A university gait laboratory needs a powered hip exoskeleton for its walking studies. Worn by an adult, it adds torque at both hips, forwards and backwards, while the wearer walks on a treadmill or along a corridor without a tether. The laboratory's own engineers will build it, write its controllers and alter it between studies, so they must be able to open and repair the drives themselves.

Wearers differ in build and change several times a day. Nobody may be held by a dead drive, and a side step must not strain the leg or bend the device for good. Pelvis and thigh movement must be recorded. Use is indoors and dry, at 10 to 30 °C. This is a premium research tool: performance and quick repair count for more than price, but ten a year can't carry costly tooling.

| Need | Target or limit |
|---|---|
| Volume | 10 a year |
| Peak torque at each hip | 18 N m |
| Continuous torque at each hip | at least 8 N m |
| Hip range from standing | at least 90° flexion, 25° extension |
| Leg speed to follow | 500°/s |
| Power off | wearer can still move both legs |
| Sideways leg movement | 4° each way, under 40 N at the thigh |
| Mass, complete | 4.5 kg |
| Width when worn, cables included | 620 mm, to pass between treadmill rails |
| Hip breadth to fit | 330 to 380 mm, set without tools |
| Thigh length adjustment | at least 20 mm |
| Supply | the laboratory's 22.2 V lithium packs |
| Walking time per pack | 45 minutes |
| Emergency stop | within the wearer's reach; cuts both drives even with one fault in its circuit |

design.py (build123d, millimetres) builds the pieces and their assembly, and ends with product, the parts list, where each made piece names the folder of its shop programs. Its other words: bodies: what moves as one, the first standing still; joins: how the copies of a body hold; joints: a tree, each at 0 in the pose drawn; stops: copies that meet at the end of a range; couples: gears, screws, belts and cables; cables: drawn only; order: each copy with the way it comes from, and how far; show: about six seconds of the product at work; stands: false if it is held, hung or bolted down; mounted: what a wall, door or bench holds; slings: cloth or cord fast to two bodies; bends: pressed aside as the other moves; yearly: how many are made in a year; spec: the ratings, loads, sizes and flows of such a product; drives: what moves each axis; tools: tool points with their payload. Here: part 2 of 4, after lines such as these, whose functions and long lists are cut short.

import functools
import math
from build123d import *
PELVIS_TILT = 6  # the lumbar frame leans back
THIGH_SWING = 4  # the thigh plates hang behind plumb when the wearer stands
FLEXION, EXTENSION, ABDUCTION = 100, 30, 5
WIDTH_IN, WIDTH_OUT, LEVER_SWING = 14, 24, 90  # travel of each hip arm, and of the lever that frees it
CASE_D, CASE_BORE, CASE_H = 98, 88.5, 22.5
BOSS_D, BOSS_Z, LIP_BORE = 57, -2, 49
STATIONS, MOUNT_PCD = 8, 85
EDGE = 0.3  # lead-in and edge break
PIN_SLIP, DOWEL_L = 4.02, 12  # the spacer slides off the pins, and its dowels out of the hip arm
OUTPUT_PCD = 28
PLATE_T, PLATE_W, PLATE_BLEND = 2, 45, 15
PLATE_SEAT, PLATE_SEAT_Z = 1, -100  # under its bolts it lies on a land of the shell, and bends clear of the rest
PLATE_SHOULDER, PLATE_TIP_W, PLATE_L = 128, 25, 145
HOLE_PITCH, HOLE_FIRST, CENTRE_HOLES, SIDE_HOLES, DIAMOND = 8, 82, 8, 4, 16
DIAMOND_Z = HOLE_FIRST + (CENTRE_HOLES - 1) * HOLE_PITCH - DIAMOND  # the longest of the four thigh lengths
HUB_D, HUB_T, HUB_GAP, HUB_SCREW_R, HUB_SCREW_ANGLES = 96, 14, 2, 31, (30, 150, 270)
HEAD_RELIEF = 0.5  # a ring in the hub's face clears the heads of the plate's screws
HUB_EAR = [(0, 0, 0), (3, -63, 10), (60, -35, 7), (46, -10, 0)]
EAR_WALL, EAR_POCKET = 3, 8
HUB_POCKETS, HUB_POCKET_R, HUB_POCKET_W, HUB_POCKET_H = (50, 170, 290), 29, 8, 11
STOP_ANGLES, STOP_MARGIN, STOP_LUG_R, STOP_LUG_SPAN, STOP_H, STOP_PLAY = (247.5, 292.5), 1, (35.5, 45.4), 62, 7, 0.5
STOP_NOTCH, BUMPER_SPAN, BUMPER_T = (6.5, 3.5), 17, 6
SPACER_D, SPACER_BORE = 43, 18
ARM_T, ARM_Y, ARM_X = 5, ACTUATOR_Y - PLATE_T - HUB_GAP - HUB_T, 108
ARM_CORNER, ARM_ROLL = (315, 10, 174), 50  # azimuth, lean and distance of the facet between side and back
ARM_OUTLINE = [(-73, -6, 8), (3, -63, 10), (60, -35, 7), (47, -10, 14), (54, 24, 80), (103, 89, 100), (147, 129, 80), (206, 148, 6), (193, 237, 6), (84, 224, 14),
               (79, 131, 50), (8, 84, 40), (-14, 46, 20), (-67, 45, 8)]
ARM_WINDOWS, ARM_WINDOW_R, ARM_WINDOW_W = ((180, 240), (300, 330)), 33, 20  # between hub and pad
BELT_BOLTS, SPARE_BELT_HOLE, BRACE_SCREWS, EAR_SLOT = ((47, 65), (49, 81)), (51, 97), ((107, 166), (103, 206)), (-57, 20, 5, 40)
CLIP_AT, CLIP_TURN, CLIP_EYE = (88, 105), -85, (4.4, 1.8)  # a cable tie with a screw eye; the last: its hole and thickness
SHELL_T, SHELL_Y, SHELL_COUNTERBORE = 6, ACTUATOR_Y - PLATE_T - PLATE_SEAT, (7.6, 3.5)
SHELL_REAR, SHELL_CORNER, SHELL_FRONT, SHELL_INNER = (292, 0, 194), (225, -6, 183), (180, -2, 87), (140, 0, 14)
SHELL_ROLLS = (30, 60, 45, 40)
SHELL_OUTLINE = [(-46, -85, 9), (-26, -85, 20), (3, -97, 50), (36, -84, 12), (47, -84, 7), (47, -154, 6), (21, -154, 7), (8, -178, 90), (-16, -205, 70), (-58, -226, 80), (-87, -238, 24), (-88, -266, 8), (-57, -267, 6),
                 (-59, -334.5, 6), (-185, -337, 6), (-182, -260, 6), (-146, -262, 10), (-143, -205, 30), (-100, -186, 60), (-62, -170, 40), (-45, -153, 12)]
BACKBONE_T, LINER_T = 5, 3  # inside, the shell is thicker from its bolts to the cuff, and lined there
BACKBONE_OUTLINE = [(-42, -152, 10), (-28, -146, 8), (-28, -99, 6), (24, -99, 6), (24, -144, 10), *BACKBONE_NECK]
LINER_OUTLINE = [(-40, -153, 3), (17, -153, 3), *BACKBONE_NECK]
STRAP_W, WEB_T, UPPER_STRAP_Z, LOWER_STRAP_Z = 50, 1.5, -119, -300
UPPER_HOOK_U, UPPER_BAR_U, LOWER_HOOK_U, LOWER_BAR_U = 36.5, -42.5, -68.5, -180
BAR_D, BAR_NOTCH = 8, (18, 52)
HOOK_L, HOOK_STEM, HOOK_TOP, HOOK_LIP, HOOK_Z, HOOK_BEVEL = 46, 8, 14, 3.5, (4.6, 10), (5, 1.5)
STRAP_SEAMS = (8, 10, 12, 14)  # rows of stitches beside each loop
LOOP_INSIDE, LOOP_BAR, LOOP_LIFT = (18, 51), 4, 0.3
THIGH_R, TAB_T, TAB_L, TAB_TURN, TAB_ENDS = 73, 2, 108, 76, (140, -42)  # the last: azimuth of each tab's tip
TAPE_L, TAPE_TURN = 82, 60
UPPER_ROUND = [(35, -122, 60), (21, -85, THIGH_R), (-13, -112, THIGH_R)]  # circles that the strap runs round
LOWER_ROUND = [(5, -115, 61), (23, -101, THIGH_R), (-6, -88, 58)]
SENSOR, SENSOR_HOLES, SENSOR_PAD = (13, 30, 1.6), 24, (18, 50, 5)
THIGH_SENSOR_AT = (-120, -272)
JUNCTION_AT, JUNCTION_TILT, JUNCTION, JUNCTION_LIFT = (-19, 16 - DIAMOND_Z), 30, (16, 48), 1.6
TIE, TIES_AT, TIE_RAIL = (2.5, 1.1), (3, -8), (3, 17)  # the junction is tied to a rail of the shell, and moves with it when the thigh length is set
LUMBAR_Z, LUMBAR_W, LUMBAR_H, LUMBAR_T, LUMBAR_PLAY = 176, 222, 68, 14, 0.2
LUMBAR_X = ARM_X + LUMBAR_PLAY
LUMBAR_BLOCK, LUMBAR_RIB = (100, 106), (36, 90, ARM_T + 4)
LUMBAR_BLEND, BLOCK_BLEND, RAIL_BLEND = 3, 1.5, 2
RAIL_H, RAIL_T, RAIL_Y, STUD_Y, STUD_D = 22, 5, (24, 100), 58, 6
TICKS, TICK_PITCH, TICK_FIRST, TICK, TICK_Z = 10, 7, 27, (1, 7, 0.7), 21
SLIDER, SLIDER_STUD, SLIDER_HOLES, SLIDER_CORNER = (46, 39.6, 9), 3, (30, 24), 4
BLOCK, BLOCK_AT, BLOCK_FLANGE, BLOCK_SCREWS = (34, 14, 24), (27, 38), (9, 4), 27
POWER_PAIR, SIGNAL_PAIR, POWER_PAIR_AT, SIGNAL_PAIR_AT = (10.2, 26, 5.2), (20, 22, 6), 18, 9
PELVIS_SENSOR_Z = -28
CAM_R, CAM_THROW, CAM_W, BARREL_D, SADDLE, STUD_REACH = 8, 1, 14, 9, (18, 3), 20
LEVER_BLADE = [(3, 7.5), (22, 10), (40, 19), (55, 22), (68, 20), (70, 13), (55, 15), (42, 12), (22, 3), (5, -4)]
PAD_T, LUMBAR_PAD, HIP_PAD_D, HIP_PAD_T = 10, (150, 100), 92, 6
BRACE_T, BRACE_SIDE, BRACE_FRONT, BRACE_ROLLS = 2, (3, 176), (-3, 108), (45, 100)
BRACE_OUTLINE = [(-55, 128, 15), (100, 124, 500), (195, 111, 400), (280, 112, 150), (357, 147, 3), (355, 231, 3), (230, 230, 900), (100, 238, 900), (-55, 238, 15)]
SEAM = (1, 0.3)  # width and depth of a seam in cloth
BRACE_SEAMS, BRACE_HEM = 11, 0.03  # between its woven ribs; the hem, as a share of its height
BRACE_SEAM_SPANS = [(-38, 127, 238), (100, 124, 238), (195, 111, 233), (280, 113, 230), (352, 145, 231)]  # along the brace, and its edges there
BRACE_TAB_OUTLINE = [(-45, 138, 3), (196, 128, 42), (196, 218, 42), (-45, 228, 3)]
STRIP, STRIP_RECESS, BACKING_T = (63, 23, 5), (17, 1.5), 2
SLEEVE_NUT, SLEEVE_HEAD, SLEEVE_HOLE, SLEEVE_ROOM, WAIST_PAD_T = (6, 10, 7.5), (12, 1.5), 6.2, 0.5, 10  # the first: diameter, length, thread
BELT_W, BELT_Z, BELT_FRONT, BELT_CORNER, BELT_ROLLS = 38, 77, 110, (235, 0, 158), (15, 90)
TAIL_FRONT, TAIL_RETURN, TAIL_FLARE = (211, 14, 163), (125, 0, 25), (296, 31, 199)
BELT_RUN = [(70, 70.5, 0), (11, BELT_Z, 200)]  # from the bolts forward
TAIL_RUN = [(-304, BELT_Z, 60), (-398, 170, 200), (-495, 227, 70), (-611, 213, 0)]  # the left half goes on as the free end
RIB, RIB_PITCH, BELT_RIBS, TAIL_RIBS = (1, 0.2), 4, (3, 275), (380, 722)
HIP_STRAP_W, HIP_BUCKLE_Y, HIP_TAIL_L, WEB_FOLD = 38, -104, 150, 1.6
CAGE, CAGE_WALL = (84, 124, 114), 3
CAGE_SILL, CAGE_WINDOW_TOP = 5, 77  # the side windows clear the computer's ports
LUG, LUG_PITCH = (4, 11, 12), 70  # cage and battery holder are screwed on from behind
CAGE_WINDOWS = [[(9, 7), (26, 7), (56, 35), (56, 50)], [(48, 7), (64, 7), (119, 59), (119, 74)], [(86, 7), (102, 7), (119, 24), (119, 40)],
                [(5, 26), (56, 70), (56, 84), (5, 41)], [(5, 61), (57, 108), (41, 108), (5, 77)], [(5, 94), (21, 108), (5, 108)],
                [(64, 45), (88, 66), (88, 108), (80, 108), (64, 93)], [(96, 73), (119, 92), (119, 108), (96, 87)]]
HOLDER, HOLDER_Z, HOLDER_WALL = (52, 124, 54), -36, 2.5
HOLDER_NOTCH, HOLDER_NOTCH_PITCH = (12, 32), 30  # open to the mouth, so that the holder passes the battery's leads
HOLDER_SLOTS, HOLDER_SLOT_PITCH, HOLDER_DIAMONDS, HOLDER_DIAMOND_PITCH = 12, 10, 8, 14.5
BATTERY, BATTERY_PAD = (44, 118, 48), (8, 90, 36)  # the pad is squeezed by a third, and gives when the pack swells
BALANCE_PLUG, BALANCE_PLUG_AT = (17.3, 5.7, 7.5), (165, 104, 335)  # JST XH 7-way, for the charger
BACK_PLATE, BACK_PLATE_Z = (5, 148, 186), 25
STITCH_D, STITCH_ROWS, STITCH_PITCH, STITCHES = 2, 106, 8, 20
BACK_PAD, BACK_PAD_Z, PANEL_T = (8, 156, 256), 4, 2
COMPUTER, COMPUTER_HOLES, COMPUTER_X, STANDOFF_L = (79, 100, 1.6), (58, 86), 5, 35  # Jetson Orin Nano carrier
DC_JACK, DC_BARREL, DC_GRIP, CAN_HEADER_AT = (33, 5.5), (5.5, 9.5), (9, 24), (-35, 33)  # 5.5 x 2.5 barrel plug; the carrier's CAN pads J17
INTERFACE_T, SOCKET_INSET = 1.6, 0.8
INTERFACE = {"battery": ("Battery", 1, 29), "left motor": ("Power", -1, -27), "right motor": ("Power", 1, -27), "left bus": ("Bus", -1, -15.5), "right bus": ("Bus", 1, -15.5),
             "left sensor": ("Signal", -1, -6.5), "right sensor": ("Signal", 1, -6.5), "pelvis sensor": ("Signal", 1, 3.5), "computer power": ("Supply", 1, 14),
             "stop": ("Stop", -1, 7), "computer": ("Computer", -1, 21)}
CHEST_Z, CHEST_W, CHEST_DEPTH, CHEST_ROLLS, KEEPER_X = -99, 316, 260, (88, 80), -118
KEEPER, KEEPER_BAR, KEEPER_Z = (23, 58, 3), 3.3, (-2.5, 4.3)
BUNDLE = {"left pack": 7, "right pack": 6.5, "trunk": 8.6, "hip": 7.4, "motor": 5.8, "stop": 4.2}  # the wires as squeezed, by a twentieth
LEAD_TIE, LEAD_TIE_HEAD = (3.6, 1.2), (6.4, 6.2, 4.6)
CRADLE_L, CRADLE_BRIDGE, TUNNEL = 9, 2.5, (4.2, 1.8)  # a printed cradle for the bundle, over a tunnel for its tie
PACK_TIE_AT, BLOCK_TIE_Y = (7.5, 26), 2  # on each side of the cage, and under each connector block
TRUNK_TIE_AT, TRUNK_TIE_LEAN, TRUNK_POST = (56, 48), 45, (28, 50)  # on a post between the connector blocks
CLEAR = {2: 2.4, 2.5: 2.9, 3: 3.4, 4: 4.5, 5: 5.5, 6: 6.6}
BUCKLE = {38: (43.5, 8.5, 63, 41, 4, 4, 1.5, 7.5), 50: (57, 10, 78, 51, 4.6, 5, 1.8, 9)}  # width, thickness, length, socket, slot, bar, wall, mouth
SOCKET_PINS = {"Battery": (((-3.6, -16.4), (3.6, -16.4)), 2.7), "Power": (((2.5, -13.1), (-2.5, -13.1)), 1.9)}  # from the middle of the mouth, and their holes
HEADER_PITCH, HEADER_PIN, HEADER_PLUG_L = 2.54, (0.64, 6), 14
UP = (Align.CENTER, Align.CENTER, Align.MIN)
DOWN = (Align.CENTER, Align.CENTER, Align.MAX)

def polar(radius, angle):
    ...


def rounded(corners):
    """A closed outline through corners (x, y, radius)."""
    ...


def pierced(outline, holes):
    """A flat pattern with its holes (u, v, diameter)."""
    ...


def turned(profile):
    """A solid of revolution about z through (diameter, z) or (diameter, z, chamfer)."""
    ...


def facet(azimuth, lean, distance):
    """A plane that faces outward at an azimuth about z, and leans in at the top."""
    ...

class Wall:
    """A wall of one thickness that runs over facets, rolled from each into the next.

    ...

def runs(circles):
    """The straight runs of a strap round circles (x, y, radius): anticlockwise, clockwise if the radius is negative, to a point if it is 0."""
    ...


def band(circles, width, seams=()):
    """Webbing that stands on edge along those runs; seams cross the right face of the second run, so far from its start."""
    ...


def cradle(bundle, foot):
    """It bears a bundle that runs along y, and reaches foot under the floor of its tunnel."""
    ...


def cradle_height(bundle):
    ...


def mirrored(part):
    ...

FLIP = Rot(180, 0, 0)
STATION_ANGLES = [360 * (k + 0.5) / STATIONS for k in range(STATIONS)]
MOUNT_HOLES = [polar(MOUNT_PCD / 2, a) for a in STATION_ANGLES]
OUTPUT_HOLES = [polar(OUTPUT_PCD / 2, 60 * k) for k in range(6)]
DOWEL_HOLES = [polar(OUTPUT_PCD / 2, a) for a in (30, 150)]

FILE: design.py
# ================================================================ Thigh link
PLATE_SCREWS = [hole for hole, a in zip(MOUNT_HOLES, STATION_ANGLES) if a not in STOP_ANGLES]
STOP_HOLES = [polar(MOUNT_PCD / 2, a) for a in STOP_ANGLES]


def plate_holes():
    column = [-HOLE_FIRST - k * HOLE_PITCH for k in range(CENTRE_HOLES)]
    return MOUNT_HOLES + [(0, y) for y in column] + [(side * DIAMOND, k * HOLE_PITCH - DIAMOND_Z) for side in (-1, 1) for k in range(SIDE_HOLES)]


def plate_outline():
    with BuildSketch() as outline:
        Circle(CASE_D / 2)
        half = [(PLATE_W / 2, 0, 0), (PLATE_W / 2, -PLATE_SHOULDER, 7), (PLATE_TIP_W / 2, -PLATE_SHOULDER - 3, 5), (PLATE_TIP_W / 2, -PLATE_L, 5)]
        add(rounded(half + [(-x, y, r) for x, y, r in reversed(half)]))
        fillet([v for v in outline.vertices() if abs(abs(v.X) - PLATE_W / 2) < 0.01 and v.Y > -CASE_D / 2], PLATE_BLEND)
        Circle(BOSS_D / 2 + 0.15, mode=Mode.SUBTRACT)
    return outline.face()


def make_thigh_plate():
    with BuildPart() as plate:
        extrude(plate_outline(), amount=PLATE_T, dir=(0, 0, 1))
        with Locations(*plate_holes()):
            Hole(CLEAR[3] / 2)
    return plate.part


def sector(radii, start, end, corner):
    """A piece of a ring between two angles."""
    with BuildSketch() as piece:
        with BuildLine():
            for radius in radii:
                CenterArc((0, 0), radius, start, end - start)
            for angle in (start, end):
                Line(*(polar(radius, angle) for radius in radii))
        make_face()
        fillet(piece.vertices(), corner)
    face = piece.face()
    return face if face.normal_at().Z > 0 else -face


STOP_LUG_ANGLES = [-a for a in STOP_ANGLES]  # it lies face down on the plate


def stop_lug_outline():
    return sector(STOP_LUG_R, 90 - STOP_LUG_SPAN / 2, 90 + STOP_LUG_SPAN / 2, 1)


def stop_notch():
    with BuildSketch() as notch:
        with Locations((MOUNT_PCD / 2 + STOP_NOTCH[0] / 2, 0)):
            SlotCenterToCenter(STOP_NOTCH[0], STOP_NOTCH[0])
    return notch.face()


def make_stop_lug():
    with BuildPart() as lug:
        extrude(stop_lug_outline(), amount=STOP_H)
        with BuildSketch(Plane.XY.offset(STOP_H)):
            with Locations(*[Rot(0, 0, a) for a in STOP_LUG_ANGLES]):
                add(stop_notch())
        extrude(amount=-STOP_NOTCH[1], mode=Mode.SUBTRACT)
        with Locations(*[polar(MOUNT_PCD / 2, a) for a in STOP_LUG_ANGLES]):
            Hole(CLEAR[3] / 2)
    return lug.part


def bumper_outline():
    return sector(STOP_LUG_R, 90 - BUMPER_SPAN / 2, 90 + BUMPER_SPAN / 2, 1)


def make_bumper():
    with BuildPart() as bumper:
        extrude(bumper_outline(), amount=BUMPER_T)
    return bumper.part


SHELL_FACETS = ([(facet(*SHELL_REAR), SHELL_ROLLS[0])], [(facet(*f), r) for f, r in zip((SHELL_CORNER, SHELL_FRONT, SHELL_INNER), SHELL_ROLLS[1:])])
SHELL = Wall(facet(270, 0, SHELL_Y), SHELL_T, *SHELL_FACETS)
BACKBONE = Wall(facet(270, 0, SHELL_Y), BACKBONE_T + 1, *SHELL_FACETS, proud=1 - SHELL_T)
LINER = Wall(facet(270, 0, SHELL_Y), LINER_T, *SHELL_FACETS, proud=-SHELL_T - BACKBONE_T)
DIAMOND_HOLES = [(polar(DIAMOND, a)[0], polar(DIAMOND, a)[1] - DIAMOND_Z) for a in (0, 90, 180, 270)]
# Each strap lies square to the two facets that hold its ends
UPPER_STRAP = Plane.XY.offset(UPPER_STRAP_Z)
LOWER_SQUARE = facet(*SHELL_INNER).z_dir.cross(facet(*SHELL_CORNER).z_dir)
LOWER_STRAP = Plane((0, 0, SHELL.at(LOWER_HOOK_U, LOWER_STRAP_Z).position.dot(LOWER_SQUARE) / LOWER_SQUARE.Z), x_dir=Vector(0, 1, 0).cross(LOWER_SQUARE), z_dir=LOWER_SQUARE)


def on_strap_line(strap, u):
    """The place on the shell at u where the strap's middle crosses it: y across the strap, z outward."""
    v = strap.origin.Z
    for _ in range(6):
        v -= strap.to_local_coords(SHELL.at(u, v).position).Z
    spot = Plane(SHELL.at(u, v))
    along = strap.z_dir.cross(spot.z_dir)
    return Plane(spot.origin, x_dir=along, z_dir=along.cross(strap.z_dir)).location


HOOKS = [on_strap_line(UPPER_STRAP, UPPER_HOOK_U), on_strap_line(LOWER_STRAP, LOWER_HOOK_U)]
BARS = [on_strap_line(strap, u) * Pos(0, 0, -SHELL_T / 2) for strap, u in ((UPPER_STRAP, UPPER_BAR_U), (LOWER_STRAP, LOWER_BAR_U))]
LOOPS = [hook * Pos((LOOP_INSIDE[0] - HOOK_STEM) / 2, 0, LOOP_LIFT + LOOP_BAR / 2) for hook in HOOKS]
THIGH_SENSOR = SHELL.at(*THIGH_SENSOR_AT, SENSOR_PAD[2])
JUNCTION_HEIGHT = PLATE_SEAT + PLATE_T + JUNCTION_LIFT + JUNCTION[0] / 2
JUNCTION_PLACE = SHELL.at(0, 0) * Pos(*JUNCTION_AT, JUNCTION_HEIGHT) * Rot(0, 0, -JUNCTION_TILT)


def strap_hook():
    """The strap's loop drops over this and is pulled under its lip."""
    lip, (low, high) = -HOOK_STEM / 2 - HOOK_LIP, HOOK_Z
    with BuildPart() as hook:
        with BuildSketch(Plane.XZ):
            Polygon((lip, low), (lip + HOOK_TOP, low), (lip + HOOK_TOP, high), (lip + HOOK_BEVEL[0], high), (lip, high - HOOK_BEVEL[1]), align=None)
        extrude(amount=HOOK_L / 2, both=True)
        crease = hook.edges().filter_by(Axis.Y).group_by(Axis.Z)[-1].sort_by(Axis.X)[0]
        fillet(hook.edges() - hook.edges().group_by(Axis.Z)[0] - [crease], 2)
        with Locations((0, 0, -SHELL_T / 2)):
            Box(HOOK_STEM, HOOK_L - 4, HOOK_Z[0] + SHELL_T, align=UP)
    return hook.part


def sensor_pad():
    """A seat for an inertial sensor, with its top on z = 0."""
    with BuildPart() as pad:
        with BuildSketch():
            RectangleRounded(*SENSOR_PAD[:2], 2)
        extrude(amount=-SENSOR_PAD[2] - 1)
    return pad.part


def tie_rail():
    """It stands beside the junction, whose axis is y, and has a slot for each tie."""
    beside = -(JUNCTION[0] + TIE_RAIL[0]) / 2
    with BuildPart() as rail:
        with Locations((beside, sum(TIES_AT) / 2)):
            Box(*TIE_RAIL, JUNCTION_HEIGHT + 2, align=DOWN)
        with Locations(*[(beside, y, -JUNCTION[0] / 2) for y in TIES_AT]):
            Box(TIE_RAIL[0], TIE[0] + 0.5, TIE[1] + 0.9, align=DOWN, mode=Mode.SUBTRACT)
    return rail.part


SENSOR_SCREWS = [Pos(0, side * SENSOR_HOLES / 2) for side in (-1, 1)]
SENSOR_PILOT = (1.7, 7)


@functools.cache
def make_left_shell():
    with BuildPart() as shell:
        add(SHELL.solid(rounded(SHELL_OUTLINE)))
        add(BACKBONE.solid(rounded(BACKBONE_OUTLINE)))
        with BuildSketch(Plane(SHELL.at(0, 0))):
            add(plate_outline())
            with Locations((0, PLATE_SEAT_Z)):
                Rectangle(CASE_D, PLATE_L, align=(Align.CENTER, Align.MAX), mode=Mode.INTERSECT)
        extrude(amount=PLATE_SEAT, both=True)
        with Locations(JUNCTION_PLACE):
            add(tie_rail())
        with Locations(*HOOKS):
            add(strap_hook())
        with Locations(*BARS):  # the strap doubles back round a bar
            Box(*BAR_NOTCH, 3 * SHELL_T, mode=Mode.SUBTRACT)
            Cylinder(BAR_D / 2, BAR_NOTCH[1] + 6, rotation=(90, 0, 0))
        with Locations(THIGH_SENSOR):
            add(sensor_pad())
            with Locations(*SENSOR_SCREWS):
                Cylinder(SENSOR_PILOT[0] / 2, SENSOR_PILOT[1], align=DOWN, mode=Mode.SUBTRACT)
        with Locations(*[SHELL.at(u, v, -SHELL_T - BACKBONE_T) * FLIP for u, v in DIAMOND_HOLES]):
            CounterBoreHole(CLEAR[3] / 2, SHELL_COUNTERBORE[0] / 2, SHELL_COUNTERBORE[1], depth=SHELL_T + BACKBONE_T + PLATE_SEAT + 1)
    return shell.part


def make_right_shell():
    return mirrored(make_left_shell())


@functools.cache
def make_left_liner():
    with BuildPart() as liner:
        add(LINER.solid(rounded(LINER_OUTLINE)))
    return liner.part


def make_right_liner():
    return mirrored(make_left_liner())


def make_strap_loop():
    with BuildPart() as loop:
        with BuildSketch():
            RectangleRounded(LOOP_INSIDE[0] + 2 * LOOP_BAR, LOOP_INSIDE[1] + 2 * LOOP_BAR, LOOP_BAR + 0.5)
            RectangleRounded(*LOOP_INSIDE, 0.5, mode=Mode.SUBTRACT)
        extrude(amount=LOOP_BAR / 2, both=True)
        fillet(loop.edges().group_by(Axis.Z)[0] + loop.edges().group_by(Axis.Z)[-1], 1.5)
    return loop.part


LAYER = WEB_T + 0.05  # one layer of webbing on another


def thigh_strap_path(strap, loop, bar, circles, doubled, end):
    """Sewn round the loop, round the back of the thigh, round the shell's bar and back over itself."""
    plan = lambda place: tuple(strap.to_local_coords(place.position))[:2]
    eye = plan(loop * Pos((LOOP_INSIDE[0] + LOOP_BAR) / 2, 0))
    back = [(x, y, -r - LAYER) for x, y, r in reversed(circles)][:doubled]
    x, y, r = back[-1]
    leave = Vector(x, y) + Vector(polar(-r, end)) + Vector(polar(2, end - 90))
    return [(*circles[0][:2], LAYER - circles[0][2]), (*eye, 2.25 + WEB_T / 2), *circles, (*plan(bar), -(BAR_D + WEB_T) / 2), *back, (leave.X, leave.Y, 0)]


# The straps are loop pile outside; each ends in a tab with hook tape under it
UPPER_PATH = thigh_strap_path(UPPER_STRAP, LOOPS[0], BARS[0], UPPER_ROUND, 1, TAB_ENDS[0] + TAPE_TURN)
LOWER_PATH = thigh_strap_path(LOWER_STRAP, LOOPS[1], BARS[1], LOWER_ROUND, 2, TAB_ENDS[1] + TAPE_TURN)
TAB_R = THIGH_R + LAYER + WEB_T / 2 + TAB_T
TAB = Wall(facet(0, 0, TAB_R), TAB_T, [(facet(TAB_TURN, 0, TAB_R), TAB_R)])
TAB_OUTLINE = [(-3, -STRAP_W / 2, 24), (TAB_L - 3, -STRAP_W / 2, 2), (TAB_L - 3, STRAP_W / 2, 2), (-3, STRAP_W / 2, 24)]
TAPE = Wall(facet(0, 0, TAB_R), WEB_T, [(facet(TAB_TURN, 0, TAB_R), TAB_R)], proud=-TAB_T)
TAPE_OUTLINE = [(-2, 1 - STRAP_W / 2, 23), (TAPE_L - 2, 1 - STRAP_W / 2, 1), (TAPE_L - 2, STRAP_W / 2 - 1, 1), (-2, STRAP_W / 2 - 1, 23)]
TABS = [strap.location * Pos(*circles[k][:2]) * Rot(0, 0, end - 4) for strap, circles, k, end in ((UPPER_STRAP, UPPER_ROUND, 2, TAB_ENDS[0]), (LOWER_STRAP, LOWER_ROUND, 1, TAB_ENDS[1]))]

def make_upper_strap():
    return band(UPPER_PATH, STRAP_W, STRAP_SEAMS)


def make_lower_strap():
    return band(LOWER_PATH, STRAP_W, STRAP_SEAMS)


def make_strap_tab():
    with BuildPart() as tab:
        add(TAB.solid(rounded(TAB_OUTLINE)))
    return tab.part


def make_hook_tape():
    with BuildPart() as tape:
        add(TAPE.solid(rounded(TAPE_OUTLINE)))
    return tape.part


# ================================================================ Hip arms and lumbar frame
ARM_FACETS = [(facet(*ARM_CORNER), ARM_ROLL), (facet(0, 0, ARM_X), ARM_ROLL)]
ARM = Wall(facet(270, 0, ARM_Y), ARM_T, ARM_FACETS)
HUB_HOLES = [polar(HUB_SCREW_R, a) for a in HUB_SCREW_ANGLES]
LUMBAR = Plane((LUMBAR_X, 0, LUMBAR_Z), x_dir=(0, 1, 0), z_dir=(1, 0, 0)).location  # x to the right, y up, z rearward
SLIDER_AT = LUMBAR * Pos(SLIDER_STUD - STUD_Y, 0, -LUMBAR_PLAY)
CLIP_PLACE = ARM.at(*CLIP_AT) * Rot(0, 0, CLIP_TURN)
CLIP_HEIGHT, CLIP_REACH = (BUNDLE["hip"] + LEAD_TIE[1] + LEAD_TIE_HEAD[0]) / 2, BUNDLE["hip"] / 2 + LEAD_TIE_HEAD[2] + CLIP_EYE[0]  # the bundle's middle, from the arm and from the screw
CLIP_BOLT = tuple(Vector(CLIP_AT) + Vector(polar(CLIP_REACH, CLIP_TURN)))[:2]
SLIDER_SCREWS = [(i * SLIDER_HOLES[0] / 2, k * SLIDER_HOLES[1] / 2) for i in (-1, 1) for k in (-1, 1)]


def arm_holes():
    """(u, v, diameter) in the flat."""
    stud, *slider = [ARM.flat((SLIDER_AT * Pos(x, y)).position, 180, 180) for x, y in [(-SLIDER_STUD, 0), *SLIDER_SCREWS]]
    sizes = {CLEAR[4]: (*OUTPUT_HOLES, *HUB_HOLES, *BELT_BOLTS, SPARE_BELT_HOLE, CLIP_BOLT), SLEEVE_HOLE: BRACE_SCREWS, CLEAR[5]: slider, CLEAR[STUD_D]: [stud]}
    return [(*p, d) for d, holes in sizes.items() for p in holes]


def arm_windows():
    """The hip strap's slot, and the lightening windows."""
    with BuildSketch() as windows:
        with Locations(EAR_SLOT[:2]):
            RectangleRounded(*EAR_SLOT[2:], 1)
        for start, end in ARM_WINDOWS:
            SlotArc(Edge.make_circle(ARM_WINDOW_R, start_angle=start, end_angle=end), ARM_WINDOW_W)
    return windows.sketch


def arm_blank():
    return pierced((rounded(ARM_OUTLINE) - arm_windows()).face(), arm_holes())


@functools.cache
def make_left_arm():
    with BuildPart() as arm:
        add(ARM.solid(rounded(ARM_OUTLINE)))
        extrude(ARM.at(0, 0) * arm_windows(), amount=ARM_T + 1, both=True, mode=Mode.SUBTRACT)
        for u, v, d in arm_holes() + [(*p, PIN_SLIP) for p in DOWEL_HOLES]:
            with Locations(ARM.at(u, v)):
                Cylinder(d / 2, 4 * ARM_T, mode=Mode.SUBTRACT)
    return arm.part


def make_right_arm():
    return mirrored(make_left_arm())


def make_cable_clip():
    """A tie drawn tight round a bundle along y; its eye lies on z = 0, toward x."""
    radius, (wide, thick), (hole, eye_t) = BUNDLE["hip"] / 2, LEAD_TIE, CLIP_EYE
    with BuildPart() as clip:
        with BuildSketch(Plane.XZ):
            with Locations((0, CLIP_HEIGHT)):
                for size, mode in ((radius + thick, Mode.ADD), (radius, Mode.SUBTRACT)):
                    Circle(size, mode=mode)
                    Rectangle(size, size, align=(Align.MIN, Align.MAX), mode=mode)
        extrude(amount=wide / 2, both=True)
        with Locations((radius, 0)):
            Box(LEAD_TIE_HEAD[2], 2 * hole, LEAD_TIE_HEAD[0], align=(Align.MIN, Align.CENTER, Align.MIN))
        with BuildSketch():
            with Locations((CLIP_REACH, 0)):
                Circle(hole)
                Rectangle(hole, 2 * hole, align=(Align.MAX, Align.CENTER))
                Circle(hole / 2, mode=Mode.SUBTRACT)
        extrude(amount=eye_t)
    return clip.part


def ear_pocket():
    with BuildSketch() as pocket:
        add(rounded(HUB_EAR))
        offset(amount=-EAR_WALL)
        Circle(HUB_D / 2 + 0.5, mode=Mode.SUBTRACT)
        fillet([v for v in pocket.vertices() if abs(Vector(v).length - HUB_D / 2 - 0.5) < 0.01], 1)
    return pocket.face()


STOP_LUG_AT = sum(STOP_ANGLES) / 2 + THIGH_SWING + PELVIS_TILT  # as the hub sees it
BUMPER_ANGLES = [STOP_LUG_AT + side * (swing + STOP_MARGIN + (STOP_LUG_SPAN + BUMPER_SPAN) / 2) for side, swing in ((-1, FLEXION), (1, EXTENSION))]


@functools.cache
def make_left_hub():
    seat, groove = Plane(ARM.at(0, 0)), (STOP_LUG_R[0] - STOP_PLAY, STOP_LUG_R[1] + STOP_PLAY)
    with BuildPart() as hub:
        with BuildSketch(seat):
            Circle(HUB_D / 2)
            add(rounded(HUB_EAR))
            Circle(SPACER_D / 2 + 0.25, mode=Mode.SUBTRACT)
        extrude(amount=HUB_T)
        with BuildSketch(seat.offset(HUB_T)):
            add(ear_pocket())
        extrude(amount=-EAR_POCKET, mode=Mode.SUBTRACT)
        with BuildSketch(seat.offset(HUB_T)):
            Circle(groove[1])
            Circle(groove[0], mode=Mode.SUBTRACT)
        extrude(amount=-HEAD_RELIEF, mode=Mode.SUBTRACT)
        with BuildSketch(seat.offset(HUB_T - HEAD_RELIEF)):  # the stop lug runs in this groove
            add(sector(groove, BUMPER_ANGLES[0] - BUMPER_SPAN / 2, BUMPER_ANGLES[1] + BUMPER_SPAN / 2, 1))
        extrude(amount=-BUMPER_T, mode=Mode.SUBTRACT)
        with BuildSketch(seat):
            for start in HUB_POCKETS:
                SlotArc(Edge.make_circle(HUB_POCKET_R, start_angle=start + 5, end_angle=start + 75), HUB_POCKET_W)
        extrude(amount=HUB_POCKET_H, mode=Mode.SUBTRACT)
        with Locations(*[ARM.at(u, v) for u, v in HUB_HOLES]):  # M4 heat-set inserts
            Cylinder(5 / 2, 9, align=UP, mode=Mode.SUBTRACT)
    return hub.part


def make_right_hub():
    return mirrored(make_left_hub())


def hip_pad_outline():
    with BuildSketch() as outline:
        Circle(HIP_PAD_D / 2)
        Circle(OUTPUT_PCD / 2 + 6, mode=Mode.SUBTRACT)
        with Locations(*HUB_HOLES):
            Circle(5, mode=Mode.SUBTRACT)
    return outline.face()


def make_hip_pad():
    with BuildPart() as pad:
        extrude(hip_pad_outline(), amount=HIP_PAD_T, dir=(0, 0, 1))
    return pad.part


def slider_outline():
    with BuildSketch() as outline:
        RectangleRounded(*SLIDER[:2], SLIDER_CORNER)
    return outline.face()


def make_slider():
    with BuildPart() as slider:
        extrude(slider_outline(), amount=SLIDER[2])
        with Locations(*SLIDER_SCREWS):
            Hole(5 / 2)
        with Locations((-SLIDER_STUD, 0)):
            Hole(STUD_D / 2)
    return slider.part


BLOCK_PLACES = [Pos(side * BLOCK_AT[0], BLOCK_AT[1], LUMBAR_T) for side in (-1, 1)]
BLOCK_HOLES = [Pos(side * BLOCK_SCREWS / 2, (BLOCK[1] + BLOCK_FLANGE[0]) / 2 - 0.5) for side in (-1, 1)]
PELVIS_SENSOR = Pos(0, PELVIS_SENSOR_Z, LUMBAR_T + SENSOR_PAD[2])
BLOCK_TIES = [Pos(side * BLOCK_AT[0], BLOCK_TIE_Y, LUMBAR_T + RAIL_T + cradle_height(BUNDLE["hip"])) for side in (-1, 1)]
TRUNK_TIE = Pos(0, *TRUNK_TIE_AT) * Rot(-TRUNK_TIE_LEAN, 0, 0)


def make_lumbar_mount():
    reach = WIDTH_IN + WIDTH_OUT
    middle = STUD_Y + (WIDTH_OUT - WIDTH_IN) / 2
    with BuildPart() as block:
        with BuildSketch():
            RectangleRounded(*LUMBAR_BLOCK, 3)
        extrude(amount=LUMBAR_T)
        fillet(block.edges().group_by(Axis.Z)[-1], BLOCK_BLEND)
    with BuildPart() as mount:
        with BuildSketch():
            RectangleRounded(LUMBAR_W, LUMBAR_H, 8)
        extrude(amount=LUMBAR_T)
        fillet(mount.edges().group_by(Axis.Z)[-1], LUMBAR_BLEND)
        add(block.part)
        with BuildSketch(Plane.XY.offset(LUMBAR_T)):  # a raised rail under each lever
            with GridLocations(sum(RAIL_Y), 0, 2, 1):
                RectangleRounded(RAIL_Y[1] - RAIL_Y[0], RAIL_H, 8)
        extrude(amount=RAIL_T)
        fillet(mount.edges().group_by(Axis.Z)[-1], RAIL_BLEND)
        with BuildSketch():  # the rib between the arms' ends carries the pad
            RectangleRounded(*LUMBAR_RIB[:2], 4)
        extrude(amount=-LUMBAR_RIB[2])
        with BuildSketch():  # the sliders' channels, whose ends are the stops
            with GridLocations(2 * (middle - SLIDER_STUD), 0, 2, 1):
                RectangleRounded(SLIDER[0] + reach, SLIDER[1] + 0.5, 2)
        extrude(amount=SLIDER[2] - LUMBAR_PLAY, mode=Mode.SUBTRACT)
        with BuildSketch():
            with GridLocations(2 * middle, 0, 2, 1):
                SlotCenterToCenter(reach + 2, CLEAR[STUD_D])
        extrude(amount=LUMBAR_T + RAIL_T, mode=Mode.SUBTRACT)
        with BuildSketch(Plane.XY.offset(LUMBAR_T)):  # the scales that the width is read by
            with GridLocations(2 * TICK_FIRST + (TICKS - 1) * TICK_PITCH, 2 * TICK_Z, 2, 2):
                with GridLocations(TICK_PITCH, 0, TICKS, 1):
                    Rectangle(*TICK[:2])
        extrude(amount=-TICK[2], mode=Mode.SUBTRACT)
        with Locations(*BLOCK_TIES):
            add(cradle(BUNDLE["hip"], RAIL_T))
        with Locations(TRUNK_TIE):
            add(cradle(BUNDLE["trunk"], 0))
        with BuildSketch(Plane.YZ):  # the post under it
            top = [tuple((TRUNK_TIE * Pos(0, end * CRADLE_L / 2, -cradle_height(BUNDLE["trunk"]))).position)[1:] for end in (1, -1)]
            Polygon(*[(y, LUMBAR_T) for y in TRUNK_POST], *top, align=None)
        extrude(amount=BUNDLE["trunk"] / 2, both=True)
        with Locations(PELVIS_SENSOR):
            add(sensor_pad())
            with Locations(*SENSOR_SCREWS):
                Cylinder(SENSOR_PILOT[0] / 2, SENSOR_PILOT[1], align=DOWN, mode=Mode.SUBTRACT)
        with Locations(*[place * hole for place in BLOCK_PLACES for hole in BLOCK_HOLES]):  # M3 heat-set inserts
            Cylinder(4 / 2, 7, align=DOWN, mode=Mode.SUBTRACT)
    return mount.part


def make_connector_block():
    with BuildPart() as block:
        Box(BLOCK[0] - 10, *BLOCK[1:], align=UP)
        Box(*BLOCK[:2], SIGNAL_PAIR_AT + 5, align=UP)
        with Locations((0, (BLOCK[1] + BLOCK_FLANGE[0]) / 2 - 0.5)):
            Box(BLOCK[0], BLOCK_FLANGE[0] - 1, BLOCK_FLANGE[1], align=UP)
        for size, height in ((POWER_PAIR, POWER_PAIR_AT), (SIGNAL_PAIR, SIGNAL_PAIR_AT)):
            with Locations((0, 0, height)):
                Box(size[0] + 0.4, BLOCK[1], size[2] + 0.4, mode=Mode.SUBTRACT)
        with Locations(*BLOCK_HOLES):
            Hole(CLEAR[3] / 2)
    return block.part


def make_inline_pair(size):
    """A plug in its socket, both on leads along y."""
    with BuildPart() as pair:
        Box(*size)
        chamfer(pair.edges().filter_by(Axis.Y).group_by(Axis.X)[-1], 1)
    return pair.part


def make_cam_lever():
    """About its pivot, which runs along y; the blade points along x, opposite to where the cam stands highest."""
    with BuildPart() as lever:
        with BuildSketch(Plane.XZ):
            add(rounded([(x, z, r) for (x, z), r in zip(LEVER_BLADE, (0, 30, 30, 30, 2, 2, 30, 30, 25, 0))]))
            with Locations((-CAM_THROW, 0)):
                Circle(CAM_R)
        extrude(amount=CAM_W, both=True)
        with BuildSketch():
            half = [(-12, CAM_W / 2, 0), (25, CAM_W / 2, 60), (55, 11, 30), (71, 9, 8)]
            add(rounded(half + [(x, -y, r) for x, y, r in reversed(half)]))
        extrude(amount=30, both=True, mode=Mode.INTERSECT)
        Cylinder(BARREL_D / 2 + 0.05, 2 * CAM_W, rotation=(90, 0, 0), mode=Mode.SUBTRACT)
        with Locations((STUD_D / 2 + 0.5, 0, STUD_D / 2 + 0.5)):  # the stud swings in this slot
            Box(20, STUD_D + 0.4, 20, align=(Align.MAX, Align.CENTER, Align.MAX), mode=Mode.SUBTRACT)
    return lever.part


STUD_L = CAM_R + CAM_THROW + SADDLE[1] + STUD_REACH


def make_lever_stud():
    with BuildPart() as stud:
        Cylinder(BARREL_D / 2, CAM_W, rotation=(90, 0, 0))
        Cylinder(STUD_D / 2, STUD_L, rotation=(0, -90, 0), align=UP)
    return stud.part


def lumbar_pad_outline():
    with BuildSketch() as outline:
        RectangleRounded(*LUMBAR_PAD, 15)
    return outline.face()


def make_lumbar_pad():
    with BuildPart() as pad:
        extrude(lumbar_pad_outline(), amount=PAD_T)
    return pad.part


# ================================================================ Brace and belts
BRACE_CORNER = (*ARM_CORNER[:2], ARM_CORNER[2] + BACKING_T + BRACE_T)
BRACE_WING = [(facet(270, *BRACE_SIDE), BRACE_ROLLS[1]), (facet(*BRACE_CORNER), BRACE_ROLLS[0])]
# The halves lap in front: the loop pile of the left is pressed onto a long tab of hook tape that is sewn on the right
BRACE_FRONTS = [facet(180, BRACE_FRONT[0], BRACE_FRONT[1] - under) for under in (0, 2 * BRACE_T)]
BRACE_HALVES = [Wall(front, BRACE_T, BRACE_WING) for front in BRACE_FRONTS]
BRACE_TAB = Wall(BRACE_FRONTS[1], BRACE_T, BRACE_WING, proud=BRACE_T)
STRIP_SCREWS = [ARM.at(u, v) for u, v in BRACE_SCREWS]
STRIP_PITCH = math.dist(*BRACE_SCREWS)
STRIP_AT = Plane((STRIP_SCREWS[0].position + STRIP_SCREWS[1].position) / 2, x_dir=Plane(STRIP_SCREWS[0]).z_dir.cross(STRIP_SCREWS[0].position - STRIP_SCREWS[1].position),
                 z_dir=Plane(STRIP_SCREWS[0]).z_dir).location


def brace_blank(wall):
    return pierced(rounded(BRACE_OUTLINE), [(*wall.flat(place.position, 330, 180), SLEEVE_HOLE) for place in STRIP_SCREWS])


def brace_seams():
    """Their middle lines in the flat, as (u, v, radius)."""
    shares = [BRACE_HEM] + [(n + 1) / (BRACE_SEAMS + 1) for n in range(BRACE_SEAMS)]
    return [[(u, low + (high - low) * share, 200) for u, low, high in BRACE_SEAM_SPANS] for share in shares]


def brace_half(k):
    groove = Wall(BRACE_FRONTS[k], 2 * SEAM[1], BRACE_WING, proud=SEAM[1])
    with BuildPart() as brace:
        add(BRACE_HALVES[k].solid(rounded(BRACE_OUTLINE)))
        add([groove.solid(strip_along(seam, SEAM[0], (0, 0))) for seam in brace_seams()], mode=Mode.SUBTRACT)
        with Locations(*STRIP_SCREWS):
            Cylinder(SLEEVE_HOLE / 2, 20, mode=Mode.SUBTRACT)
    return brace.part


def make_left_brace():
    return brace_half(0)


def make_right_brace():
    return mirrored(brace_half(1))


def make_brace_tab():
    return mirrored(BRACE_TAB.solid(rounded(BRACE_TAB_OUTLINE)))


def strip_outline():
    with BuildSketch() as outline:
        SlotOverall(*STRIP[:2], rotation=90)
    return outline.face()


def backing_outline():
    return pierced(strip_outline(), [(0, side * STRIP_PITCH / 2, SLEEVE_HOLE) for side in (-1, 1)])


def make_brace_backing():  # doubles the elastic under each strip
    with BuildPart() as backing:
        extrude(backing_outline(), amount=BACKING_T)
    return backing.part


def make_waist_pad():
    with BuildPart() as pad:
        extrude(strip_outline(), amount=WAIST_PAD_T)
    return pad.part


def make_brace_strip():
    with BuildPart() as strip:
        extrude(strip_outline(), amount=STRIP[2])
        fillet(strip.faces().sort_by(Axis.Z)[-1].edges(), 1)
        with GridLocations(0, STRIP_PITCH, 1, 2):
            Cylinder(SLEEVE_HOLE / 2, SLEEVE_NUT[1] + SLEEVE_ROOM - ARM_T - BACKING_T - BRACE_T, align=UP, mode=Mode.SUBTRACT)
            with Locations((0, 0, STRIP[2])):
                CounterBoreHole(CLEAR[4] / 2, STRIP_RECESS[0] / 2, STRIP_RECESS[1])
    return strip.part


def buckle_half(strap, socket):
    """A side-release buckle: its back on z = 0, the strap along x, the socket at -x."""
    width, thick, length, long, slot, bar, wall, mouth = BUCKLE[strap]
    deep, base = long - 1.6 * bar - slot, length - long
    with BuildPart() as half:
        if socket:
            with BuildSketch():
                with Locations((-long / 2, 0)):
                    RectangleRounded(long, width, 0.1 * width)
                with Locations(*[(-mouth - 0.45 * (deep - mouth), side * width * 0.62) for side in (-1, 1)]):
                    Ellipse(0.42 * (deep - mouth), 0.27 * width, mode=Mode.SUBTRACT)
            extrude(amount=thick)
            with BuildSketch(Plane.XZ):
                Polygon((0, 0), (0, thick), (-deep * 0.7, thick), (-long, 0.72 * thick), (-long, 0.28 * thick), (-deep * 0.7, 0), align=None)
            extrude(amount=width, both=True, mode=Mode.INTERSECT)
            with Locations((-deep / 2, 0, thick / 2)):
                Box(deep, 0.84 * width, thick - 2 * wall, mode=Mode.SUBTRACT)
            with Locations((-mouth - 0.43 * (deep - mouth), 0, thick / 2)):
                Box(0.86 * (deep - mouth), width + 1, thick - 2 * wall, mode=Mode.SUBTRACT)
            slots = [bar + slot / 2 - long]
        else:
            tip, arm, prong = deep - 1, 0.42 * width - 0.2, 0.09 * width
            with BuildSketch(Plane.XY.offset(wall + 0.2)):
                add(rounded([(1, arm - prong, 0), (1, arm, 0), (-mouth - 0.2, arm, 0), (-mouth - 0.2, width / 2, 0), (-(mouth + tip) / 2 - 2, 0.47 * width, 12), (-tip, 0.24 * width, 0),
                             (-tip, 0.17 * width, 0), (-(mouth + tip) / 2, arm - prong, 0)]))
                mirror(about=Plane.XZ)
                with Locations((1 - tip * 0.42, 0)):
                    Rectangle(tip * 0.84, 0.12 * width)
            extrude(amount=thick - 2 * wall - 0.4)
            with BuildSketch(Plane.XZ):
                Polygon((0.1, 0), (base * 0.2, 0), (base, 0.3 * thick), (base, 0.7 * thick), (base * 0.2, thick), (0.1, thick), align=None)
            extrude(amount=width / 2, both=True)
            slots = [base - bar - slot / 2 - k * (bar + slot) for k in (0, 1)]
        with Locations(*[(x, 0) for x in slots]):
            Box(slot, strap + 1, 3 * thick, mode=Mode.SUBTRACT)
    return half.part


def buckle_bars(strap):
    """The end bars of a closed buckle that the webbing turns round: x of the socket's and the plug's, and the webbing's radius."""
    _, thick, length, long, _, bar, _, _ = BUCKLE[strap]
    return bar / 2 - long, length - long - bar / 2, math.hypot(bar / 2, 0.29 * thick) + WEB_T / 2


def ladder_circles(strap):
    """The circles (x, z, radius) of webbing in a ladder lock: its free end is pinched under the end bar, and it runs over the middle bar and away underneath."""
    _, thick, length, long, slot, bar, _, _ = BUCKLE[strap]
    middle, wide, fold, level = length - long - slot - 1.5 * bar, (bar + slot) / 2 - 0.25, WEB_FOLD + WEB_T / 2, 0.12 * thick
    return [(middle + wide + fold, level + fold, -fold), (middle, 0.65 * thick, wide), (middle - wide + fold, level - LAYER + fold, fold)]


LADDER = ladder_circles(38)
LADDER_BACK = LADDER[2][1] - LADDER[2][2]  # the middle of the loaded webbing


def through_ladder(place, roll):
    """The same way as facets of a Wall, which comes to it by a roll and leaves it inside out."""
    x, z, wide = LADDER[1]
    inner, half = wide - WEB_T / 2, WEB_T / 2
    turns = [((0, LADDER_BACK + half), (0, 1), roll), ((x - inner, 0), (1, 0), -WEB_FOLD), ((0, z + inner - half / 2), (0, -1), half - inner), ((x + inner, 0), (-1, 0), half - inner),
             ((0, LADDER_BACK + LAYER - half), (0, -1), WEB_FOLD + WEB_T)]
    return [(Plane(place * Plane((x, 0, z), z_dir=(along, 0, out)).location), radius) for (x, z), (along, out), radius in turns]


def inside_out(*turns):
    """Facets of webbing, as its other face follows them."""
    return [(Plane(plane.offset(-WEB_T).origin, z_dir=-plane.z_dir), WEB_T - radius) for plane, radius in turns]


def strip_along(middle, width, ends=(2, 2)):
    """The outline of a strap whose middle runs through (u, v, radius), or (u, v, radius, width) where it is wider."""
    points = [Vector(*p[:2]) for p in middle]
    ways = [(b - a).normalized() for a, b in zip(points, points[1:])]
    across = [Vector(-(a + b).Y, (a + b).X) * ((*p, width)[3] / 2 / (1 + a.dot(b))) for p, a, b in zip(middle, ways[:1] + ways, ways + ways[-1:])]
    radii = [ends[0], *(p[2] for p in middle[1:-1]), ends[1]]
    left, right = ([((p + n * side).X, (p + n * side).Y, r) for p, n, r in zip(points, across, radii)] for side in (1, -1))
    return rounded(right + left[::-1])


BELT_EYE = buckle_bars(38)
BELT_BUCKLE = facet(180, 0, BELT_FRONT).location * Pos(-sum(BELT_EYE[:2]) / 2, BELT_Z, BELT_EYE[2] - WEB_T / 2 - BUCKLE[38][1] / 2)
BELT_TURN = (BELT_EYE[1] - BELT_EYE[0]) / 2 - BELT_EYE[2] - WEB_T / 2 + 0.6
BELT_OUT = BELT_FRONT + 2 * BELT_EYE[2] - WEB_T
TAIL_GAP = BRACE_T + 0.25


def belt_wall(*front):
    return Wall(facet(270, 0, ARM_Y + WEB_T), WEB_T, [(facet(*ARM_CORNER[:2], ARM_CORNER[2] + WEB_T), ARM_ROLL + WEB_T)], [(facet(*BELT_CORNER), BELT_ROLLS[0]), *front])


# The right half is sewn round the socket's bar; the left runs through the plug's ladder, and its free end is led back under the brace
RIGHT_BELT = belt_wall((facet(180, 0, BELT_FRONT), BELT_ROLLS[1]), (facet(270, 0, BELT_TURN + WEB_T), -WEB_FOLD), (facet(0, 0, -BELT_OUT), -WEB_FOLD))
LEFT_BELT = belt_wall(*through_ladder(BELT_BUCKLE, BELT_ROLLS[1]), *inside_out(
    (facet(*TAIL_RETURN), -5), (facet(*TAIL_FRONT), 12), (facet(270, BRACE_SIDE[0], BRACE_SIDE[1] - TAIL_GAP), BRACE_ROLLS[1] - 3),
    (facet(*BRACE_CORNER[:2], BRACE_CORNER[2] - TAIL_GAP), BRACE_ROLLS[0] - TAIL_GAP), (facet(*TAIL_FLARE), -20)))


def left_belt_outline():
    return strip_along(BELT_RUN + TAIL_RUN, BELT_W, (1, 14))


def right_belt_outline():
    return strip_along(BELT_RUN + [(RIGHT_BELT.wings[1][-1]["start"].X - 27, BELT_Z, 0)], BELT_W, (1, 1))


def belt_blank(wall, outline):
    return pierced(outline, [(*wall.flat(ARM.at(u, v).position, u, v), CLEAR[4]) for u, v in BELT_BOLTS])


def belt_ribs(span):
    """The lines between the ribs in the flat, square to the belt's middle."""
    middle = FilletPolyline([p[:2] for p in BELT_RUN + TAIL_RUN], radius=TAIL_RUN[0][2]).wire()
    ribs = []
    for along in range(*span, RIB_PITCH):
        at, ahead = middle @ (along / middle.length), middle % (along / middle.length)
        ribs.append([(at.X - side * ahead.Y, at.Y + side * ahead.X, 0) for side in (-BELT_W / 2 - 3, BELT_W / 2 + 3)])
    return ribs


def belt_half(wall, outline, tail_ribs=()):
    grooves = [wall.seam(*rib, RIB) for rib in belt_ribs(BELT_RIBS)] + [wall.seam(*rib, RIB, inside=True) for rib in tail_ribs]
    with BuildPart() as belt:
        add(wall.solid(outline))
        add(grooves, mode=Mode.SUBTRACT)
        with Locations(*[ARM.at(u, v) for u, v in BELT_BOLTS]):
            Cylinder(CLEAR[4] / 2, 10, mode=Mode.SUBTRACT)
    return belt.part


def make_left_belt():
    return belt_half(LEFT_BELT, left_belt_outline(), belt_ribs(TAIL_RIBS))


def make_right_belt():
    return mirrored(belt_half(RIGHT_BELT, right_belt_outline()))


def sewn_eye(x, y, radius, onward, run=22):
    """The first circles of a strap that is folded round a bar at (x, y) and sewn to itself on the way to the circle onward."""
    (a, b, right), = runs([(x, y, radius), onward])
    end = a + (b - a).normalized() * run - right * math.copysign(LAYER, radius)
    return [(end.X, end.Y, 0), (x, y, radius)]


# The hip strap pulls the arms' front ears together; its buckle lies left of the middle
HIP_STRAP_Z = EAR_SLOT[1]
HIP_BUCKLE_HEADING = 112
HIP_BUCKLE_PLAN = Pos(-101, HIP_BUCKLE_Y) * Rot(0, 0, HIP_BUCKLE_HEADING)
HIP_BUCKLE = HIP_BUCKLE_PLAN * Pos(0, -BUCKLE[38][1] / 2, HIP_STRAP_Z) * Rot(-90, 0, 0)
HIP_BAR = tuple((HIP_BUCKLE_PLAN * Pos(BELT_EYE[0], 0)).position)[:2]
EAR_EDGE = (ARM_OUTLINE[0][0] + 1, 5 - WEB_T / 2 - ARM_Y, -5)


def ear_eye(onward, run=14, radius=2.5):
    """The first circles of a strap that passes through the left ear's slot and is sewn to itself on the way to the circle onward."""
    (a, b, right), = runs([EAR_EDGE, onward])
    end, y = a + (b - a).normalized() * run + right * LAYER, ARM_T + WEB_T / 2 + radius - ARM_Y
    return [(end.X, end.Y, 0), (a.X + (LAYER + radius - (y - a.Y) * right.Y) / right.X, y, radius),
            (EAR_SLOT[0] - EAR_SLOT[2] / 2, ARM_T / 2 - ARM_Y, -(ARM_T + WEB_T) / 2), EAR_EDGE]


LEFT_HIP_PATH = ear_eye((*HIP_BAR, -BELT_EYE[2])) + [(x, y, -r) for x, y, r in reversed(sewn_eye(*HIP_BAR, BELT_EYE[2], (*EAR_EDGE[:2], 5), 18))]
*HIP_LADDER, HIP_BEND = [(*tuple((HIP_BUCKLE * Pos(x, 0, z)).position)[:2], r) for x, z, r in (*LADDER, (35, LADDER_BACK - 50, -50))]
RIGHT_HIP_ROUND = [HIP_BEND, (-52, 55, -64)]


def hip_tail():
    """The right hip strap's free end, which lies back along it."""
    (a, b, right), = runs(RIGHT_HIP_ROUND)
    end = a + (b - a).normalized() * (HIP_TAIL_L - math.dist(HIP_LADDER[0][:2], tuple(a)[:2])) - right * LAYER
    return [(end.X, end.Y, 0), (*HIP_BEND[:2], LAYER - HIP_BEND[2])]


RIGHT_HIP_PATH = hip_tail() + HIP_LADDER + RIGHT_HIP_ROUND + [
    (x, -y, r) for x, y, r in reversed(ear_eye((RIGHT_HIP_ROUND[1][0], -RIGHT_HIP_ROUND[1][1], RIGHT_HIP_ROUND[1][2])))]


def make_left_hip_strap():
    return band(LEFT_HIP_PATH, HIP_STRAP_W)


def make_right_hip_strap():
    return band(RIGHT_HIP_PATH, HIP_STRAP_W)


# ================================================================ Backpack
BACK = Plane.YZ.location  # x to the right, y up, z rearward
CAGE_HOLES = [(i * (CAGE[1] + LUG[1]) / 2, CAGE[2] / 2 + k * LUG_PITCH / 2) for i in (-1, 1) for k in (-1, 1)]
HOLDER_HOLES = [(i * (HOLDER[1] + LUG[1]) / 2, HOLDER_Z) for i in (-1, 1)]
PACK_BUNDLES = [BUNDLE["left pack"], BUNDLE["right pack"]]
PACK_TIES = [Plane((edge * (CAGE[1] / 2 + cradle_height(bundle)), *PACK_TIE_AT), x_dir=(0, 0, 1), z_dir=(edge, 0, 0)).location for edge, bundle in zip((-1, 1), PACK_BUNDLES)]
BOARD_HOLES = [(i * COMPUTER_HOLES[0] / 2, k * COMPUTER_HOLES[1] / 2) for i in (-1, 1) for k in (-1, 1)]
COMPUTER_AT = Pos(0, CAGE[2] / 2, COMPUTER_X)
DC_PLUG_AT = Plane.YZ.location * Pos(DC_JACK[0], COMPUTER[2] + DC_JACK[1], COMPUTER[0] / 2 + 0.5)  # the jack's mouth
INTERFACE_AT = COMPUTER_AT * Pos(0, 0, COMPUTER[2] + STANDOFF_L)


def make_back_plate():
    with BuildPart() as plate:
        with BuildSketch():
            with Locations((0, BACK_PLATE_Z)):
                RectangleRounded(*BACK_PLATE[1:], 8)
                with GridLocations(STITCH_ROWS, STITCH_PITCH, 2, STITCHES):  # it is sewn through the pad to the harness
                    Circle(STITCH_D / 2, mode=Mode.SUBTRACT)
            with Locations((0, CAGE[2] / 2)):
                RectangleRounded(90, 66, 8, mode=Mode.SUBTRACT)
        extrude(amount=-BACK_PLATE[0])
        with Locations(COMPUTER_AT):
            with Locations(*BOARD_HOLES):  # bosses for M2.5 heat-set inserts
                Cylinder(4, COMPUTER_X, align=DOWN)
                Cylinder(3.5 / 2, 7, align=DOWN, mode=Mode.SUBTRACT)
        with Locations(*CAGE_HOLES, *HOLDER_HOLES):  # M3 heat-set inserts
            Hole(4 / 2)
    return plate.part

def make_cage():
    deep, wide, high = CAGE
    with BuildPart() as cage:
        with BuildSketch():
            with Locations((0, high / 2)):
                RectangleRounded(wide, high, 3)
        extrude(amount=deep)
        with BuildSketch():
            with Locations((0, high / 2)):
                Rectangle(wide - 2 * CAGE_WALL, high - 2 * CAGE_WALL)
        extrude(amount=deep - CAGE_WALL, mode=Mode.SUBTRACT)
        with Locations(*CAGE_HOLES):
            Box(*LUG[1:], LUG[0], align=UP)
            Hole(CLEAR[3] / 2, depth=LUG[0])
        with BuildSketch(Plane.YZ):
            with Locations((high / 2 + 1, (CAGE_SILL + CAGE_WINDOW_TOP) / 2)):
                RectangleRounded(high - 22, CAGE_WINDOW_TOP - CAGE_SILL, 9)
        extrude(amount=wide, both=True, mode=Mode.SUBTRACT)
        with BuildSketch(Plane.XZ):
            with Locations((0, deep / 2 + 2)):
                RectangleRounded(wide - 28, deep - 18, 9)
        extrude(amount=high, both=True, mode=Mode.SUBTRACT)
        with BuildSketch(Plane.XY.offset(deep)):
            for window in CAGE_WINDOWS:
                add(rounded([(a - wide / 2, high - b, 1) for a, b in window]))
        extrude(amount=-CAGE_WALL, mode=Mode.SUBTRACT)
        for place, bundle in zip(PACK_TIES, PACK_BUNDLES):
            with Locations(place):
                add(cradle(bundle, 1))
    return cage.part


def make_battery_holder():
    deep, wide, high = HOLDER
    with BuildPart() as holder:
        with BuildSketch():
            with Locations((0, HOLDER_Z)):
                RectangleRounded(wide, high, 2)
        extrude(amount=deep)
        with Locations(*HOLDER_HOLES):
            Box(*LUG[1:], LUG[0], align=UP)
            Hole(CLEAR[3] / 2)
        with Locations((0, HOLDER_Z)):
            Box(wide - 2 * HOLDER_WALL, high - 2 * HOLDER_WALL, deep - HOLDER_WALL, align=UP, mode=Mode.SUBTRACT)
        with BuildSketch(Plane.XY.offset(deep)):
            with Locations((0, HOLDER_Z)):
                with GridLocations(HOLDER_SLOT_PITCH, 0, HOLDER_SLOTS, 1):
                    RectangleRounded(HOLDER_SLOT_PITCH / 2, high - 8, 1)
        extrude(amount=-HOLDER_WALL, mode=Mode.SUBTRACT)
        with BuildSketch(Plane.XZ.offset(high / 2 - HOLDER_Z)):
            with Locations((0, deep / 2)):
                with GridLocations(HOLDER_DIAMOND_PITCH, 0, HOLDER_DIAMONDS, 1):
                    Polygon((5, 0), (0, 20), (-5, 0), (0, -20))
        extrude(amount=-HOLDER_WALL, mode=Mode.SUBTRACT)
        with BuildSketch(Plane.YZ):  # the battery's leads leave at the right
            with Locations((HOLDER_Z, 0)):
                with GridLocations(HOLDER_NOTCH_PITCH, 0, 2, 1):
                    RectangleRounded(HOLDER_NOTCH[0], 2 * HOLDER_NOTCH[1], 2)
        extrude(amount=wide, both=True, mode=Mode.SUBTRACT)
    return holder.part


def make_battery():
    with BuildPart() as battery:
        Box(*BATTERY[1:], BATTERY[0], align=UP)
        fillet(battery.edges(), 3)
    return battery.part


def battery_pad_outline():
    with BuildSketch() as outline:
        RectangleRounded(*BATTERY_PAD[1:], 4)
    return outline.face()


def make_battery_pad():
    with BuildPart() as pad:
        extrude(battery_pad_outline(), amount=BATTERY_PAD[0])
    return pad.part


def make_balance_plug():
    with BuildPart() as plug:
        Box(*BALANCE_PLUG, align=DOWN)
        chamfer(plug.edges().group_by(Axis.Z)[0], 0.5)
    return plug.part


def make_computer():
    with BuildPart() as computer:
        with BuildSketch():
            RectangleRounded(*COMPUTER[:2], 3)
            with Locations(*BOARD_HOLES):
                Circle(2.75 / 2, mode=Mode.SUBTRACT)
        extrude(amount=COMPUTER[2])
        with Locations((-5, 0, COMPUTER[2])):  # module, heat sink and fan
            Box(45, 70, 9, align=UP)
            Box(40, 58, 27, align=UP)
            with Locations((0, 0, 27)):
                Cylinder(17, 5, align=DOWN, mode=Mode.SUBTRACT)
                Cylinder(8, 5, align=DOWN)
        with Locations(DC_PLUG_AT):
            Box(DC_GRIP[0], 2 * DC_JACK[1], 17, align=DOWN)
            Cylinder(DC_BARREL[0] / 2 - 0.01, DC_BARREL[1], align=DOWN, mode=Mode.SUBTRACT)
        for y, wide, high in ((19, 17, 7), (2, 14, 16), (-14, 14, 16), (-30, 16, 14)):  # display, USB and network ports
            with Locations((COMPUTER[0] / 2 - 8, y, COMPUTER[2])):
                Box(17, wide, high, align=UP)
                with Locations((8, 0, high / 2)):
                    Box(8, wide - 3, high - 3, mode=Mode.SUBTRACT)
        with Locations((4.5 - COMPUTER[0] / 2, 0, COMPUTER[2])):  # 40-pin header
            Box(5, 51, 9, align=UP)
    return computer.part


def make_dc_plug():
    return turned([(0, 0.5 - DC_BARREL[1]), (DC_BARREL[0], 0.5 - DC_BARREL[1], EDGE), (DC_BARREL[0], 0), (DC_GRIP[0], 0), (DC_GRIP[0], DC_GRIP[1], 2), (0, DC_GRIP[1])])


def make_can_header():
    with BuildPart() as header:
        Box(HEADER_PITCH, 4 * HEADER_PITCH, HEADER_PITCH, align=DOWN)
        with GridLocations(0, HEADER_PITCH, 1, 4):
            Box(HEADER_PIN[0], *HEADER_PIN, align=UP)
    return header.part


def make_can_plug():
    with BuildPart() as plug:
        Box(HEADER_PITCH, 4 * HEADER_PITCH, HEADER_PLUG_L, align=UP)
        with GridLocations(0, HEADER_PITCH, 1, 4):  # its contacts are a little tight on the pins
            Box(HEADER_PIN[0] - 0.02, HEADER_PIN[0] - 0.02, HEADER_PIN[1] + 1, align=UP, mode=Mode.SUBTRACT)
    return plug.part


def make_interface_board():
    with BuildPart() as board:
        with BuildSketch():
            RectangleRounded(*COMPUTER[:2], 3)
            with Locations(*BOARD_HOLES):
                Circle(2.7 / 2, mode=Mode.SUBTRACT)
            for socket, (pins, d) in SOCKET_PINS.items():
                with Locations(*[tuple((on_edge(*place) * Pos(pin)).position)[:2] for kind, *place in INTERFACE.values() if kind == socket for pin in pins]):
                    Circle(d / 2, mode=Mode.SUBTRACT)
        extrude(amount=INTERFACE_T)
    return board.part


def back_outline():
    with BuildSketch() as outline:
        RectangleRounded(*BACK_PAD[1:], 22)
    return outline.face()


def make_back_pad():
    with BuildPart() as pad:
        extrude(back_outline(), amount=BACK_PAD[0])
    return pad.part


def make_back_panel():
    with BuildPart() as panel:
        extrude(back_outline(), amount=PANEL_T)
    return panel.part


PAD_FRONT = -BACK_PLATE[0] - BACK_PAD[0] - PANEL_T
CHEST_BACK = PAD_FRONT - PANEL_T - WEB_T / 2
CHEST_FRONT = CHEST_BACK - CHEST_DEPTH
CHEST_EYE = buckle_bars(50)
CHEST_HALF = (CHEST_EYE[1] - CHEST_EYE[0]) / 2
CHEST_ROUND = [(CHEST_FRONT + CHEST_ROLLS[1], CHEST_ROLLS[1] - CHEST_W / 2, CHEST_ROLLS[1]), (CHEST_BACK - CHEST_ROLLS[0], CHEST_ROLLS[0] - CHEST_W / 2, CHEST_ROLLS[0])]
KEEPER_EYE = (KEEPER_BAR + WEB_T) / 2 + 0.05
KEEPER_BAR_Z = KEEPER_EYE - 2 * LAYER


def chest_half():
    """Sewn round the keeper's middle bar, forward round the buckle's bar, and back over itself through the keeper, which slides to set the girth."""
    at = lambda along, out, radius: (KEEPER_X + along, -CHEST_W / 2 - out, radius)
    fold, dip, (x, y, front) = WEB_FOLD + WEB_T / 2, KEEPER[0] / 2 - KEEPER[2] - 1, CHEST_ROUND[0]
    return [at(-30, -2 * LAYER, 0), at(0, KEEPER_BAR_Z, -KEEPER_EYE), at(-dip, fold, fold + LAYER), (x, y, LAYER - front), (CHEST_FRONT + CHEST_EYE[2], -CHEST_HALF, CHEST_EYE[2]),
            CHEST_ROUND[0], at(-dip, fold, -fold), at(0, KEEPER_BAR_Z, KEEPER_EYE + LAYER), at(dip, fold, -fold), CHEST_ROUND[1]]


CHEST_PATH = chest_half() + [(x, -y, r) for x, y, r in reversed(chest_half())]
CHEST_BUCKLE = facet(180, 0, -CHEST_FRONT - CHEST_EYE[2] - BUCKLE[50][1] / 2).location * Pos(-sum(CHEST_EYE[:2]) / 2, CHEST_Z)
WING_R = CHEST_ROLLS[0] + WEB_T / 2 + PANEL_T
